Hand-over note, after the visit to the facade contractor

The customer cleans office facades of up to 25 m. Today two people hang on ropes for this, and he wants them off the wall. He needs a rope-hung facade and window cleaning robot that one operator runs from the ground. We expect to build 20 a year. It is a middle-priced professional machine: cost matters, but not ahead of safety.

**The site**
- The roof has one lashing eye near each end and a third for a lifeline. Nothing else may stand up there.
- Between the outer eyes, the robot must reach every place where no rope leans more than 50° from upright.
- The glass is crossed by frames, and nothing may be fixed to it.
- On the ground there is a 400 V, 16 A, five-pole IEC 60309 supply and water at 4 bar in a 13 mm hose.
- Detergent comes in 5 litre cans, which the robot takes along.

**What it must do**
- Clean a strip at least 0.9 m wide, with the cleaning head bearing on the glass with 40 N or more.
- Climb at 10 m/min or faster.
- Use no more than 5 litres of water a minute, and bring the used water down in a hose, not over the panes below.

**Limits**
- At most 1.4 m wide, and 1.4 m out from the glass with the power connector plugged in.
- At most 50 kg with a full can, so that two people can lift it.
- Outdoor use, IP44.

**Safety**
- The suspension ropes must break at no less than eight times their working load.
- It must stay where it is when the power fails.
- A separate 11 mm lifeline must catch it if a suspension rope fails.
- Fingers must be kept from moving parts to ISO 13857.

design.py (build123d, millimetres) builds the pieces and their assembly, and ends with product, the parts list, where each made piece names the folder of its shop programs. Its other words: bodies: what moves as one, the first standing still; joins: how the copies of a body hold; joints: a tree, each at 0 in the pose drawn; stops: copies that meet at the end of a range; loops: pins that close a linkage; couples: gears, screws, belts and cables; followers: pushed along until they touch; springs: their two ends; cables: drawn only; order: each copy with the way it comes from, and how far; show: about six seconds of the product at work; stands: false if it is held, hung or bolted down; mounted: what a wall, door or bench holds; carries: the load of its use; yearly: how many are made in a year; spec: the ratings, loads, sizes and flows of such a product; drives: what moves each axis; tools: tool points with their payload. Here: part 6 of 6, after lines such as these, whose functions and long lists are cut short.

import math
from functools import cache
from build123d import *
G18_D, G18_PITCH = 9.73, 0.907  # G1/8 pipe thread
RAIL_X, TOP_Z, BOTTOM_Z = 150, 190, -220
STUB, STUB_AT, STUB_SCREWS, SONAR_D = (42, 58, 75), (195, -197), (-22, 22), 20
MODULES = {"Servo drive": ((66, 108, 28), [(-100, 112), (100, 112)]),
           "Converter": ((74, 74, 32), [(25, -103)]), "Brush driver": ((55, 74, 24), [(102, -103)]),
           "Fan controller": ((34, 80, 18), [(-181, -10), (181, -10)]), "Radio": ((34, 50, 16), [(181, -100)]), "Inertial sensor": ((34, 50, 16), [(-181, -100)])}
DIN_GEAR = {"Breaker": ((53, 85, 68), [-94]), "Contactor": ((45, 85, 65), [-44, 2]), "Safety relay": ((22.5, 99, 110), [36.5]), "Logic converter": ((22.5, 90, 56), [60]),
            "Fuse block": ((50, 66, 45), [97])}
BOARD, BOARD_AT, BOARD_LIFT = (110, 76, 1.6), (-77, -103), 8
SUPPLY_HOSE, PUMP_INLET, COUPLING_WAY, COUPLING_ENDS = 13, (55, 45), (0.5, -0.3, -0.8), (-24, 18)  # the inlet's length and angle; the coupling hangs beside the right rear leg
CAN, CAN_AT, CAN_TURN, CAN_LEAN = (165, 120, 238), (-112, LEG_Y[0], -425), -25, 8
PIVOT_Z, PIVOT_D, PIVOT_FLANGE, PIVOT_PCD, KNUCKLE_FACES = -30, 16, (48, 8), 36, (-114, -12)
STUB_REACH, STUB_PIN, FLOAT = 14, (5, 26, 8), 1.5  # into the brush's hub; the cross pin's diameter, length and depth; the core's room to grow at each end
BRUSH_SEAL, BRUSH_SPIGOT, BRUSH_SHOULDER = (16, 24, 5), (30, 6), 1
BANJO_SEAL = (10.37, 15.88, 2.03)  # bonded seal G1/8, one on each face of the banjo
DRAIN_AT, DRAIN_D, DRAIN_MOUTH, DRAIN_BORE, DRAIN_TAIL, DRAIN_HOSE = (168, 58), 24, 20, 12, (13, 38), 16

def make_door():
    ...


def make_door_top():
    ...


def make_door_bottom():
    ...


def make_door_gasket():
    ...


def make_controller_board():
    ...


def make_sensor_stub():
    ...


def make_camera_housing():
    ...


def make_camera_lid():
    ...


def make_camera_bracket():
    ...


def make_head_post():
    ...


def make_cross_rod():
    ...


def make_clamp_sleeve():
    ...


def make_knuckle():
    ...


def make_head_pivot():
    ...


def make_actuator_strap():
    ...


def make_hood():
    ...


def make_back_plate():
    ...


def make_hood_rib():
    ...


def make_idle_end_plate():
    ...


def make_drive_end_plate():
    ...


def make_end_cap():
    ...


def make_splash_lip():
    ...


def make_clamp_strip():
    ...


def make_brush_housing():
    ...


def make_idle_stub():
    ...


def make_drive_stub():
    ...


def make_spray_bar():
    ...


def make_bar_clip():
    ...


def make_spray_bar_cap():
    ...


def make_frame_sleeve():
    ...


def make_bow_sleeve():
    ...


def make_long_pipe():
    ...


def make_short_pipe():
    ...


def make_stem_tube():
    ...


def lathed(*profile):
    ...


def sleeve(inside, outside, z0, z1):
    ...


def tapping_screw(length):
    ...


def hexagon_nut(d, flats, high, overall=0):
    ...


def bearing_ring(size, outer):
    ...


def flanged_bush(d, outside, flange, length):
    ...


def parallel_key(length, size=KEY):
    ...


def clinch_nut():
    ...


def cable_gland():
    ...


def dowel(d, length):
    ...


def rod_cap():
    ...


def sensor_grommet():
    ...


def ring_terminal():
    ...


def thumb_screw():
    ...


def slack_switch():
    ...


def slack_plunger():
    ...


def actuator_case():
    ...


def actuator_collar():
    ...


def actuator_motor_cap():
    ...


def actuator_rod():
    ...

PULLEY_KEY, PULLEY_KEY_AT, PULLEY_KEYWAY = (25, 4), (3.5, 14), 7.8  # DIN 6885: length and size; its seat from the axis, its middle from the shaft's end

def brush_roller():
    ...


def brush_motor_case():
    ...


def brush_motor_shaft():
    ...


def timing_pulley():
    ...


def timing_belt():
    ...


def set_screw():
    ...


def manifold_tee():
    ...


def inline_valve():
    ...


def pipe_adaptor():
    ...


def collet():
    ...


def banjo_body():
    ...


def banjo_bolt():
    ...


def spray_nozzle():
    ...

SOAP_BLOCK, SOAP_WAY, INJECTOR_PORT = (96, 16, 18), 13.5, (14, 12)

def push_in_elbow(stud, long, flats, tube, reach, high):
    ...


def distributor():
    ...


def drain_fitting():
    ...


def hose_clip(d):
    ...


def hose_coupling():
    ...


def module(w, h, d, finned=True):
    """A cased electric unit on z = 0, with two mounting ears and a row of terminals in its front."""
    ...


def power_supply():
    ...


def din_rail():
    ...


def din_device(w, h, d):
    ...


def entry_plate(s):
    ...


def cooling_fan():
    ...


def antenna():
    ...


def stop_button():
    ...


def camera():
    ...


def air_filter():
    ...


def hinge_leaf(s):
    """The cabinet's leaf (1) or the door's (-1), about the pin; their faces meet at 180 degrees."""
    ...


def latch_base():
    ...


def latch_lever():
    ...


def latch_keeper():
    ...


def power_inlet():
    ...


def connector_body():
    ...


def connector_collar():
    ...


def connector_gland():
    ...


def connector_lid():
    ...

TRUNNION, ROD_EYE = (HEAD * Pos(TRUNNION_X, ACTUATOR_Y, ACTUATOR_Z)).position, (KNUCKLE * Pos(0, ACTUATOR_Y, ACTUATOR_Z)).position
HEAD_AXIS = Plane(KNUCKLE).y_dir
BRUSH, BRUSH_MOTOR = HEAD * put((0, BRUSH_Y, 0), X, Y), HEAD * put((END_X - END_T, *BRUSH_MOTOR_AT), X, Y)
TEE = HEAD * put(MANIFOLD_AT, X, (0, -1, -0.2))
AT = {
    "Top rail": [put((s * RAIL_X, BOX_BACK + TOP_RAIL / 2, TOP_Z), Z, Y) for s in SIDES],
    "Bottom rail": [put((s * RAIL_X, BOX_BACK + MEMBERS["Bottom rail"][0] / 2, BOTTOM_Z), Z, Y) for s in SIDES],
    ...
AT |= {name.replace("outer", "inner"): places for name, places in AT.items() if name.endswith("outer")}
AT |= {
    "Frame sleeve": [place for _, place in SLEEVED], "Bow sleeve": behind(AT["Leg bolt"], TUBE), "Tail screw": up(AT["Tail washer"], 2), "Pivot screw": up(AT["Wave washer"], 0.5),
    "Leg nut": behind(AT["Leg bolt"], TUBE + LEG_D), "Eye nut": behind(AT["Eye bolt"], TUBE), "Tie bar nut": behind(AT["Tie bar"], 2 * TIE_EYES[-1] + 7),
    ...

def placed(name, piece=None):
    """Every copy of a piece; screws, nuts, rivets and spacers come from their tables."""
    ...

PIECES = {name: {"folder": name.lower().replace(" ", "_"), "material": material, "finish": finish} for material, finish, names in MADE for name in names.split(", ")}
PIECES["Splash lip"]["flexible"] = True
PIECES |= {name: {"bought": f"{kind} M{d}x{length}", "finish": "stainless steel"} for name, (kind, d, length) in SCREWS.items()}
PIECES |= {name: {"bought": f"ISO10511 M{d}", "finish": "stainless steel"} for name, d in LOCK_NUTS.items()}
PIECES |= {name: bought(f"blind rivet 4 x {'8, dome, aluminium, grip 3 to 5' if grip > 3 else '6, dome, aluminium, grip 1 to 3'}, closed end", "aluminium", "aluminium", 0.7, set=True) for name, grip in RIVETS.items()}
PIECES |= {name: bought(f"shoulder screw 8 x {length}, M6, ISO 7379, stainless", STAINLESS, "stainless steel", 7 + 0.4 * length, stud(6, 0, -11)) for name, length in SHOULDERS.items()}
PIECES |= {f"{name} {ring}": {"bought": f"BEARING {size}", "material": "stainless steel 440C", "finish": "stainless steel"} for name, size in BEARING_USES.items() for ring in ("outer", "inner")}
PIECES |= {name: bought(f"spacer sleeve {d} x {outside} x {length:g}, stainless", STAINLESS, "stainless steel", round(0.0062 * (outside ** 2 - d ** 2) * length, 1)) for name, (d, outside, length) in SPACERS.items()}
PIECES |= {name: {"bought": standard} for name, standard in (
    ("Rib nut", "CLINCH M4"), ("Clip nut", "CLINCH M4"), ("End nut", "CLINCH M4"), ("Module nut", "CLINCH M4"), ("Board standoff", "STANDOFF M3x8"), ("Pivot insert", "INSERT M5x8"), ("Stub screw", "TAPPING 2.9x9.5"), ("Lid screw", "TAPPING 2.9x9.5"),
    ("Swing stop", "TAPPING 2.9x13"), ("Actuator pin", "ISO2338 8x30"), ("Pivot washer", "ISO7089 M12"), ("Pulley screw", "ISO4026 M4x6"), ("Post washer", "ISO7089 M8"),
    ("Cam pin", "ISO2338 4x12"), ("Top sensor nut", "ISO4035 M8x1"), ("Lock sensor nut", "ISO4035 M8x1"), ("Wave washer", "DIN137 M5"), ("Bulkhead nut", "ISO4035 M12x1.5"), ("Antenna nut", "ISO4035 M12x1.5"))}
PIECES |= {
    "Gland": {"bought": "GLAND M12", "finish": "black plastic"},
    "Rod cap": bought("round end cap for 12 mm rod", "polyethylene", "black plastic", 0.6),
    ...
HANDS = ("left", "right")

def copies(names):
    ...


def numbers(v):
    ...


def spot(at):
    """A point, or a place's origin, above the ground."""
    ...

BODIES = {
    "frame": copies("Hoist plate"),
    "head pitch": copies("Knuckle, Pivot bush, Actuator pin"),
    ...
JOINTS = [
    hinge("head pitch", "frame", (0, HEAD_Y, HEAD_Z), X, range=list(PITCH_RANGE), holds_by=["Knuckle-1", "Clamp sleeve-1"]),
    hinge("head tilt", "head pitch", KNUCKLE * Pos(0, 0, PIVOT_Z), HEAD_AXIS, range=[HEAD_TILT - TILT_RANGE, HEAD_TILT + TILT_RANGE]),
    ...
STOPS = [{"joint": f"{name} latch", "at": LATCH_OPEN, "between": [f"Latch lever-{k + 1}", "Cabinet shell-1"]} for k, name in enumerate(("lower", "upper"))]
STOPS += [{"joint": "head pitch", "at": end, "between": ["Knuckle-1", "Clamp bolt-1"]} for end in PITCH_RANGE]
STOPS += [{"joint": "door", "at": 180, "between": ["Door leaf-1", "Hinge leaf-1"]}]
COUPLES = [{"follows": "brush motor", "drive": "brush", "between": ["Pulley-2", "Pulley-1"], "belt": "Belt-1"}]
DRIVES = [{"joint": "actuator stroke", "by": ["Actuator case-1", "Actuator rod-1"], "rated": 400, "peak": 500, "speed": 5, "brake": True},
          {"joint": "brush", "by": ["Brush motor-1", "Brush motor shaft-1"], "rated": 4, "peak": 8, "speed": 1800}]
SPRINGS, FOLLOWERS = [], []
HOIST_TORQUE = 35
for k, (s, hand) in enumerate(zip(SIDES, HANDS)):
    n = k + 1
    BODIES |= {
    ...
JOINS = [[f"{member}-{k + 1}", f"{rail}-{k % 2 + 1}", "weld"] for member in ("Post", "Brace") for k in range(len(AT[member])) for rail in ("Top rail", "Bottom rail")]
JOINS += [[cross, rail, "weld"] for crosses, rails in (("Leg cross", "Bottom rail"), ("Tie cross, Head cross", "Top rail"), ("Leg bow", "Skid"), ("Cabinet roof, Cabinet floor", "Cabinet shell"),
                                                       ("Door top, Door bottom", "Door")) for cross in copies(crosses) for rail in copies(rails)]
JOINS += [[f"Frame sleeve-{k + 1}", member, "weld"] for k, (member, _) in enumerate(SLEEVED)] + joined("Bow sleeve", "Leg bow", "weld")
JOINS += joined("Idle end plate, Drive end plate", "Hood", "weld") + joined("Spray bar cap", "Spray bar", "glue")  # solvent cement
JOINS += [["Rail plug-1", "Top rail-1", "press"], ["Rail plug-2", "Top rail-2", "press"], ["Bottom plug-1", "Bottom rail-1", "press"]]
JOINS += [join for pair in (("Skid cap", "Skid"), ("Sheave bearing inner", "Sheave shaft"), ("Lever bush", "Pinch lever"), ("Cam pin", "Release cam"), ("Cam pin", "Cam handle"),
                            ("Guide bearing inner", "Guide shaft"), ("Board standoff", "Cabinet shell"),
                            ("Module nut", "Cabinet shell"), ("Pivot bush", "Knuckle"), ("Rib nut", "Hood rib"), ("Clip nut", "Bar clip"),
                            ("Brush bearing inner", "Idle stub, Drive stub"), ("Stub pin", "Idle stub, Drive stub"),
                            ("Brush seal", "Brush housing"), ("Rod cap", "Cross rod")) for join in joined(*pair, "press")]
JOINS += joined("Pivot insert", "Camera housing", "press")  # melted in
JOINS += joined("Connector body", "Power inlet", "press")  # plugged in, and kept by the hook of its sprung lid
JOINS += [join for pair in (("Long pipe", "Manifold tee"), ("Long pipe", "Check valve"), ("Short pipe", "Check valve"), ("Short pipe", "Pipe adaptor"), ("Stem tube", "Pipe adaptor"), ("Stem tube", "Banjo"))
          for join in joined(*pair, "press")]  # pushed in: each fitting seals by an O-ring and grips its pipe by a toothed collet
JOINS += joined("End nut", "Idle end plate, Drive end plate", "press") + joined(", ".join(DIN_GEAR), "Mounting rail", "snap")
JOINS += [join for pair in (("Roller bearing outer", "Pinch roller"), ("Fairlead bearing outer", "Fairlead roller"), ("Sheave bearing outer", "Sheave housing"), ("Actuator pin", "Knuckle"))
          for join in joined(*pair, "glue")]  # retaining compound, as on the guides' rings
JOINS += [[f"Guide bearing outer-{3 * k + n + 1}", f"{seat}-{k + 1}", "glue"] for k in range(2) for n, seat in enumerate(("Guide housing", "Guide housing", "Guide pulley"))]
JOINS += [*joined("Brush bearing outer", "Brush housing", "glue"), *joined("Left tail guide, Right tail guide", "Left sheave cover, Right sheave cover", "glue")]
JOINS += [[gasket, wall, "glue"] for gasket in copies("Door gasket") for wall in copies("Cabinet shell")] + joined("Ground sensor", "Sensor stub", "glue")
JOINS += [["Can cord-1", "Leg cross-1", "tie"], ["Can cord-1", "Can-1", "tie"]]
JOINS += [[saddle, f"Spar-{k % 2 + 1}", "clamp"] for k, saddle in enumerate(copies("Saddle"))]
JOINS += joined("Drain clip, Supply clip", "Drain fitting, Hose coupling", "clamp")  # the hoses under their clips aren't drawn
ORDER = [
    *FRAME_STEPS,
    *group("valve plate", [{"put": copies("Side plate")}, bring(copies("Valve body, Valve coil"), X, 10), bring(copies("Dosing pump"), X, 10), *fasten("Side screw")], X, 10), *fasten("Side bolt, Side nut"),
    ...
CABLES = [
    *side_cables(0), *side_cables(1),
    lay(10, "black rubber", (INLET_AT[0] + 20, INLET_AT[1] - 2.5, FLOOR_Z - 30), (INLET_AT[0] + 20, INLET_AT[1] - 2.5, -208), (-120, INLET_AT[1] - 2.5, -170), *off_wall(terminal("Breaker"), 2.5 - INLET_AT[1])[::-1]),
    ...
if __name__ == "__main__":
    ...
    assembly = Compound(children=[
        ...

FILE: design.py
        *placed("Door", make_door()),  # Door
        *placed("Door top", make_door_top()),  # Door top
        *placed("Door bottom", make_door_bottom()),  # Door bottom
        *placed("Door gasket", make_door_gasket()),  # Door gasket
        *placed("Cabinet bolt"),  # Cabinet bolt
        *placed("Hinge leaf", hinge_leaf(1)),  # Hinge leaf
        *placed("Door leaf", hinge_leaf(-1)),  # Door leaf
        *placed("Latch base", latch_base()),  # Latch base
        *placed("Latch lever", latch_lever()),  # Latch lever
        *placed("Latch keeper", latch_keeper()),  # Latch keeper
        *placed("Wall rivet"),  # Wall rivet
        *placed("Door rivet"),  # Door rivet
        *placed("Servo drive", module(*MODULES["Servo drive"][0])),  # Servo drive
        *placed("Converter", module(*MODULES["Converter"][0])),  # Converter
        *placed("Brush driver", module(*MODULES["Brush driver"][0])),  # Brush driver
        *placed("Fan controller", module(*MODULES["Fan controller"][0])),  # Fan controller
        *placed("Radio", module(*MODULES["Radio"][0], False)),  # Radio
        *placed("Antenna", antenna()),  # Antenna
        *placed("Antenna nut", hexagon_nut(12, 18, 6)),  # Antenna nut
        *placed("Inertial sensor", module(*MODULES["Inertial sensor"][0], False)),  # Inertial sensor
        *placed("Module nut", clinch_nut()),  # Module nut
        *placed("Module screw"),  # Module screw
        *placed("Mounting rail", din_rail()),  # Mounting rail
        *placed("Rail screw"),  # Rail screw
        *placed("Breaker", din_device(*DIN_GEAR["Breaker"][0])),  # Breaker
        *placed("Contactor", din_device(*DIN_GEAR["Contactor"][0])),  # Contactor
        *placed("Safety relay", din_device(*DIN_GEAR["Safety relay"][0])),  # Safety relay
        *placed("Logic converter", din_device(*DIN_GEAR["Logic converter"][0])),  # Logic converter
        *placed("Fuse block", din_device(*DIN_GEAR["Fuse block"][0])),  # Fuse block
        *placed("Power supply", power_supply()),  # Power supply
        *placed("Supply screw"),  # Supply screw
        *placed("Board standoff", sleeve(3, 4.2, 0, BOARD_LIFT)),  # Board standoff
        *placed("Controller board", make_controller_board()),  # Controller board
        *placed("Board screw"),  # Board screw
        *placed("Entry plate", entry_plate(1)),  # Entry plate
        *placed("Entry cover", entry_plate(-1)),  # Entry cover
        *placed("Entry screw"),  # Entry screw
        *placed("Earth stud"),  # Earth stud
        *placed("Earth washer", sleeve(5.3, 10, 0, 0.6)),  # Earth washer
        *placed("Earth lug", ring_terminal()),  # Earth lug
        *placed("Earth nut"),  # Earth nut
        *placed("Air filter", air_filter()),  # Air filter
        *placed("Intake screw"),  # Intake screw
        *placed("Cooling fan", cooling_fan()),  # Cooling fan
        *placed("Cooling fan screw"),  # Cooling fan screw
        *placed("Stop button", stop_button()),  # Stop button
        *placed("Power inlet", power_inlet()),  # Power inlet
        *placed("Inlet screw"),  # Inlet screw
        *placed("Connector body", connector_body()),  # Connector body
        *placed("Connector collar", connector_collar()),  # Connector collar
        *placed("Connector gland", connector_gland()),  # Connector gland
        *placed("Connector lid", connector_lid()),  # Connector lid
        *placed("Sensor stub", make_sensor_stub()),  # Sensor stub
        *placed("Sensor grommet", sensor_grommet()),  # Sensor grommet
        *placed("Stub screw", tapping_screw(9.5)),  # Stub screw
        *placed("Ground sensor", lathed((0, -24), (SONAR_D / 2, -24), (SONAR_D / 2, 0), (12.5, 0), (12.5, 2), (0, 2))),  # Ground sensor
        *placed("Camera bracket", make_camera_bracket()),  # Camera bracket
        *placed("Camera housing", make_camera_housing()),  # Camera housing
        *placed("Bracket screw"),  # Bracket screw
        *placed("Pivot insert", sleeve(5, 6, -8, 0)),  # Pivot insert
        *placed("Thumb screw", thumb_screw()),  # Thumb screw
        *placed("Wave washer", sleeve(5.3, 10, 0, 0.5)),  # Wave washer
        *placed("Swing stop", tapping_screw(13)),  # Swing stop
        *placed("Camera lid", make_camera_lid()),  # Camera lid
        *placed("Camera", camera()),  # Camera
        *placed("Camera screw"),  # Camera screw
        *placed("Lid screw", tapping_screw(9.5)),  # Lid screw
        *placed("Head post", make_head_post()),  # Head post
        *placed("Post washer", sleeve(8.4, 16, 0, 1.6)),  # Post washer
        *placed("Post screw"),  # Post screw
        *placed("Cross rod", make_cross_rod()),  # Cross rod
        *placed("Rod screw"),  # Rod screw
        *placed("Rod cap", rod_cap()),  # Rod cap
        *placed("Clamp sleeve", make_clamp_sleeve()),  # Clamp sleeve
        *placed("Clamp bolt"),  # Clamp bolt
        *placed("Knuckle", make_knuckle()),  # Knuckle
        *placed("Pivot bush", flanged_bush(PIVOT_D, PIVOT_D + 2, 24, 17)),  # Pivot bush
        *placed("Actuator pin", dowel(8, 30)),  # Actuator pin
        *placed("Head pivot", make_head_pivot()),  # Head pivot
        *placed("Pivot washer", sleeve(13, 24, 0, 2.5)),  # Pivot washer
        *placed("Flange screw"),  # Flange screw
        *placed("Actuator case", actuator_case()),  # Actuator case
        *placed("Actuator collar", actuator_collar()),  # Actuator collar
        *placed("Actuator motor", actuator_motor_cap()),  # Actuator motor
        *placed("Actuator rod", actuator_rod()),  # Actuator rod
        *placed("Actuator strap", make_actuator_strap()),  # Actuator strap
        *placed("Strap screw"),  # Strap screw
        *placed("Hood", make_hood()),  # Hood
        *placed("Back plate", make_back_plate()),  # Back plate
        *placed("Hood rib", make_hood_rib()),  # Hood rib
        *placed("Rib nut", clinch_nut()),  # Rib nut
        *placed("Back plate screw"),  # Back plate screw
        *placed("Rib rivet"),  # Rib rivet
        *placed("Idle end plate", make_idle_end_plate()),  # Idle end plate
        *placed("Drive end plate", make_drive_end_plate()),  # Drive end plate
        *placed("End nut", clinch_nut()),  # End nut
        *placed("End cap", make_end_cap()),  # End cap
        *placed("Cap screw"),  # Cap screw
        *placed("Splash lip", make_splash_lip()),  # Splash lip
        *placed("Clamp strip", make_clamp_strip()),  # Clamp strip
        *placed("Lip rivet"),  # Lip rivet
        *placed("Brush", brush_roller()),  # Brush
        *placed("Idle stub", make_idle_stub()),  # Idle stub
        *placed("Drive stub", make_drive_stub()),  # Drive stub
        *placed("Stub pin", dowel(*STUB_PIN[:2])),  # Stub pin
        *placed("Brush housing", make_brush_housing()),  # Brush housing
        *placed("Brush bearing outer", bearing_ring("6001", True)),  # Brush bearing outer
        *placed("Brush seal", sleeve(*BRUSH_SEAL[:2], 0, BRUSH_SEAL[2])),  # Brush seal
        *placed("Brush housing screw"),  # Brush housing screw
        *placed("Brush motor", brush_motor_case()),  # Brush motor
        *placed("Brush motor shaft", brush_motor_shaft()),  # Brush motor shaft
        *placed("Brush motor screw"),  # Brush motor screw
        *placed("Pulley", timing_pulley()),  # Pulley
        *placed("Pulley key", parallel_key(*PULLEY_KEY)),  # Pulley key
        *placed("Pulley screw", set_screw()),  # Pulley screw
        *placed("Belt", timing_belt()),  # Belt
        *placed("Spray bar", make_spray_bar()),  # Spray bar
        *placed("Spray bar cap", make_spray_bar_cap()),  # Spray bar cap
        *placed("Bar clip", make_bar_clip()),  # Bar clip
        *placed("Clip nut", clinch_nut()),  # Clip nut
        *placed("Clip screw"),  # Clip screw
        *placed("Fold screw"),  # Fold screw
        *placed("Nozzle", spray_nozzle()),  # Nozzle
        *placed("Manifold tee", manifold_tee()),  # Manifold tee
        *placed("Long pipe", make_long_pipe()),  # Long pipe
        *placed("Short pipe", make_short_pipe()),  # Short pipe
        *placed("Stem tube", make_stem_tube()),  # Stem tube
        *placed("Check valve", inline_valve()),  # Check valve
        *placed("Pipe adaptor", pipe_adaptor()),  # Pipe adaptor
        *placed("Tee collet", collet()),  # Tee collet
        *placed("Valve collet", collet()),  # Valve collet
        *placed("Adaptor collet", collet()),  # Adaptor collet
        *placed("Banjo", banjo_body()),  # Banjo
        *placed("Banjo seal", sleeve(*BANJO_SEAL[:2], 0, BANJO_SEAL[2])),  # Banjo seal
        *placed("Banjo bolt", banjo_bolt()),  # Banjo bolt
        *placed("Detergent elbow", push_in_elbow(G18_D, 7, 14, 6, 22, 11)),  # Detergent elbow
        *placed("Distributor", distributor()),  # Distributor
        *placed("Distributor washer", sleeve(4.3, 16, 0, 1.2)),  # Distributor washer
        *placed("Distributor screw"),  # Distributor screw
        *placed("Injector", push_in_elbow(5, 5, 10, 4, *INJECTOR_PORT)),  # Injector
        *placed("Drain nut", hexagon_nut(DRAIN_D, 30, 8)),  # Drain nut
        *placed("Drain fitting", drain_fitting()),  # Drain fitting
        *placed("Drain clip", hose_clip(DRAIN_BORE + 2)),  # Drain clip
        *placed("Hose coupling", hose_coupling()),  # Hose coupling
        *placed("Supply clip", hose_clip(SUPPLY_HOSE)),  # Supply clip
        *placed("Gland", cable_gland()),  # Gland
        *placed("Bulkhead nut", hexagon_nut(12, 18, 6)),  # Bulkhead nut
        *placed("Sheave bearing inner", bearing_ring("6004", False)),  # Sheave bearing inner
        *placed("Roller bearing inner", bearing_ring("625", False)),  # Roller bearing inner
        *placed("Guide bearing inner", bearing_ring("6900", False)),  # Guide bearing inner
        *placed("Brush bearing inner", bearing_ring("6001", False)),  # Brush bearing inner
        *placed("Frame sleeve", make_frame_sleeve()),  # Frame sleeve
        *placed("Bow sleeve", make_bow_sleeve()),  # Bow sleeve
        *placed("Tail screw"),  # Tail screw
        *placed("Slack switch", slack_switch()),  # Slack switch
        *placed("Slack plunger", slack_plunger()),  # Slack plunger
        *placed("Slack roller", sleeve(4.1, 12, -7, 7)),  # Slack roller
        *placed("Switch screw"),  # Switch screw
        *placed("Pivot screw"),  # Pivot screw
        *placed("Leg nut"),  # Leg nut
        *placed("Eye nut"),  # Eye nut
        *placed("Tie bar nut"),  # Tie bar nut
        *placed("Plate nut"),  # Plate nut
        *placed("Shaft screw"),  # Shaft screw
        *placed("Pillar screw"),  # Pillar screw
        *placed("Sensor screw"),  # Sensor screw
        *placed("Side nut"),  # Side nut
        *placed("Pump nut"),  # Pump nut
        *placed("Cabinet nut"),  # Cabinet nut
        *placed("Rail nut"),  # Rail nut
        *placed("Cooling fan nut"),  # Cooling fan nut
        *placed("Intake nut"),  # Intake nut
        *placed("Clamp nut"),  # Clamp nut
        *placed("Stop button nut", hexagon_nut(22, 27, 5)),  # Stop button nut
        *placed("Bracket nut"),  # Bracket nut
        *placed("Pivot nut"),  # Pivot nut
        *placed("Strap nut"),  # Strap nut
    ])

product = {
    "name": "Facade window cleaning robot",
    "yearly": 20,
    "pieces": PIECES,
    "bodies": BODIES,
    "joins": JOINS,
    "joints": JOINTS,
    "stops": STOPS,
    "loops": [{"between": ["actuator stroke", "head pitch"], "at": spot(ROD_EYE), "axis": numbers(HEAD_AXIS)}],
    "couples": COUPLES,
    "followers": FOLLOWERS,
    "springs": SPRINGS,
    "drives": DRIVES,
    # The brush carries a litre of water; the can hangs from the front leg cross.
    "tools": [{"on": "Brush-1", "at": spot(BRUSH), "payload_kg": 1}, {"on": "Leg cross-1", "at": spot((CAN_AT[0], CAN_AT[1], BOTTOM_Z)), "payload_kg": 5}],
    # Supply rails
    #   400 V, 3 phases, 5 A, from a 30 mA residual-current device in the building: cord, connector, inlet, breaker, power supply.
    #       Earth goes from the inlet to a stud on the cabinet, and from there to the power supply and the door.
    #   48 V, 83 A and 105 A for 5 s, from the power supply; its loads take 62 A rated and 92 A when all peak at once.
    #       Single silicone cores of 10 mm2 or more take plus through the contactors to the fuse block, and 0 V from that block's bar straight back to the supply.
    #       Always on: the logic converter (1.4 A). Through both contactors and the fuse block:
    #       two servo drives (8 A; their 13 A peak is 50 N m at the sheave): motors by the "hoist" cables, brakes and encoders by the "feedback" cables,
    #       two fan controllers (19 A, 27 A peak): fan motors by the "fan" cables, and the converter (6.5 A, 10 A peak).
    #   24 V switched, 25 A, from the converter; 12 A rated, 18 A peak: brush driver (6 A, 12 A peak, "brush" cable) and the board's "supply" plug, whose switches feed
    #       the actuator (2 A, with its feedback), the pump (2.5 A), the dosing pump (0.7 A), the valve and the cooling fan (0.3 A each).
    #   24 V logic, 2.5 A, from the logic converter; 1.9 A: safety relay and contactor coils, radio, the servo drives' logic, encoders and brakes, and the board's "logic" plug.
    #   5 V, 1 A, from the board's logic side: guide encoders, cameras, ground sensor and inertial sensor.
    # One CAN bus links board, inertial sensor, fan controllers, servo drives, radio and brush driver. Stop button and radio open the safety relay: both contactors
    # drop, which cuts every motor, pump and valve, and the servo drives' safe torque off closes the brakes. Controller, radio and encoders stay on.
    # By the "switches" cables, a slack switch stops its hoist paying out, and a top sensor stops it hauling in. The lock sensors use the same cables:
    # unless both see their cam handles shut, neither hoist is enabled, both brakes stay on and the radio warns.
    # The controller levels the head by the inertial sensor and the actuator's feedback, and shuts pumps and valve while the gutter leans beyond what its dam holds.
    "cables": CABLES,
    "order": ORDER,

    "show": [{"move": {"head pitch": 0, "left fan": 1440, "right fan": 1440, "brush": 720}, "seconds": 1.5, "steady": True},
             {"move": {"left hoist": 180, "right hoist": 180, "left fan": 2880, "right fan": 2880, "brush": 1440, "actuator stroke": 8}, "seconds": 2, "steady": True},
             {"move": {"left hoist": 360, "right hoist": 0, "left guide": 12, "right guide": -10, "left fan": 4320, "right fan": 4320, "brush": 2160, "actuator stroke": -8}, "seconds": 2, "steady": True},
             {"move": {"left guide": 0, "right guide": 0, "left fan": 5400, "right fan": 5400, "brush": 2880, "actuator stroke": 0}, "seconds": 1, "steady": True}],
    # With the fans off it hangs 8 degrees head down, 5 with a full can; the fairleads keep the wires square to the pulleys.
    "stands": False,
    "mounted": copies("Guide pulley"),  # it hangs on the two wires that run over these and round the sheaves
    "carries": [{"on": ["Leg cross-1"], "newtons": 55}],  # a full can
    "spec": {"grams": 34000,
             "volts": 400, "watts": 3300, "ip": 44,
             "flows": [{"of": "water", "bar": 8, "in": spot(TEE * Pos(28, 0, 0)), "out": spot(AT["Nozzle"][0] * Pos(0, 0, 5)), "bore": 1}],
             "loads": [{"on": "Brush-1", "newtons": 60, "way": [0, -1, 0]}, {"in": "Spray bar-1", "bar": 8}, *[{"joint": f"{hand} hoist", "newton_metres": HOIST_TORQUE} for hand in HANDS]]},
}
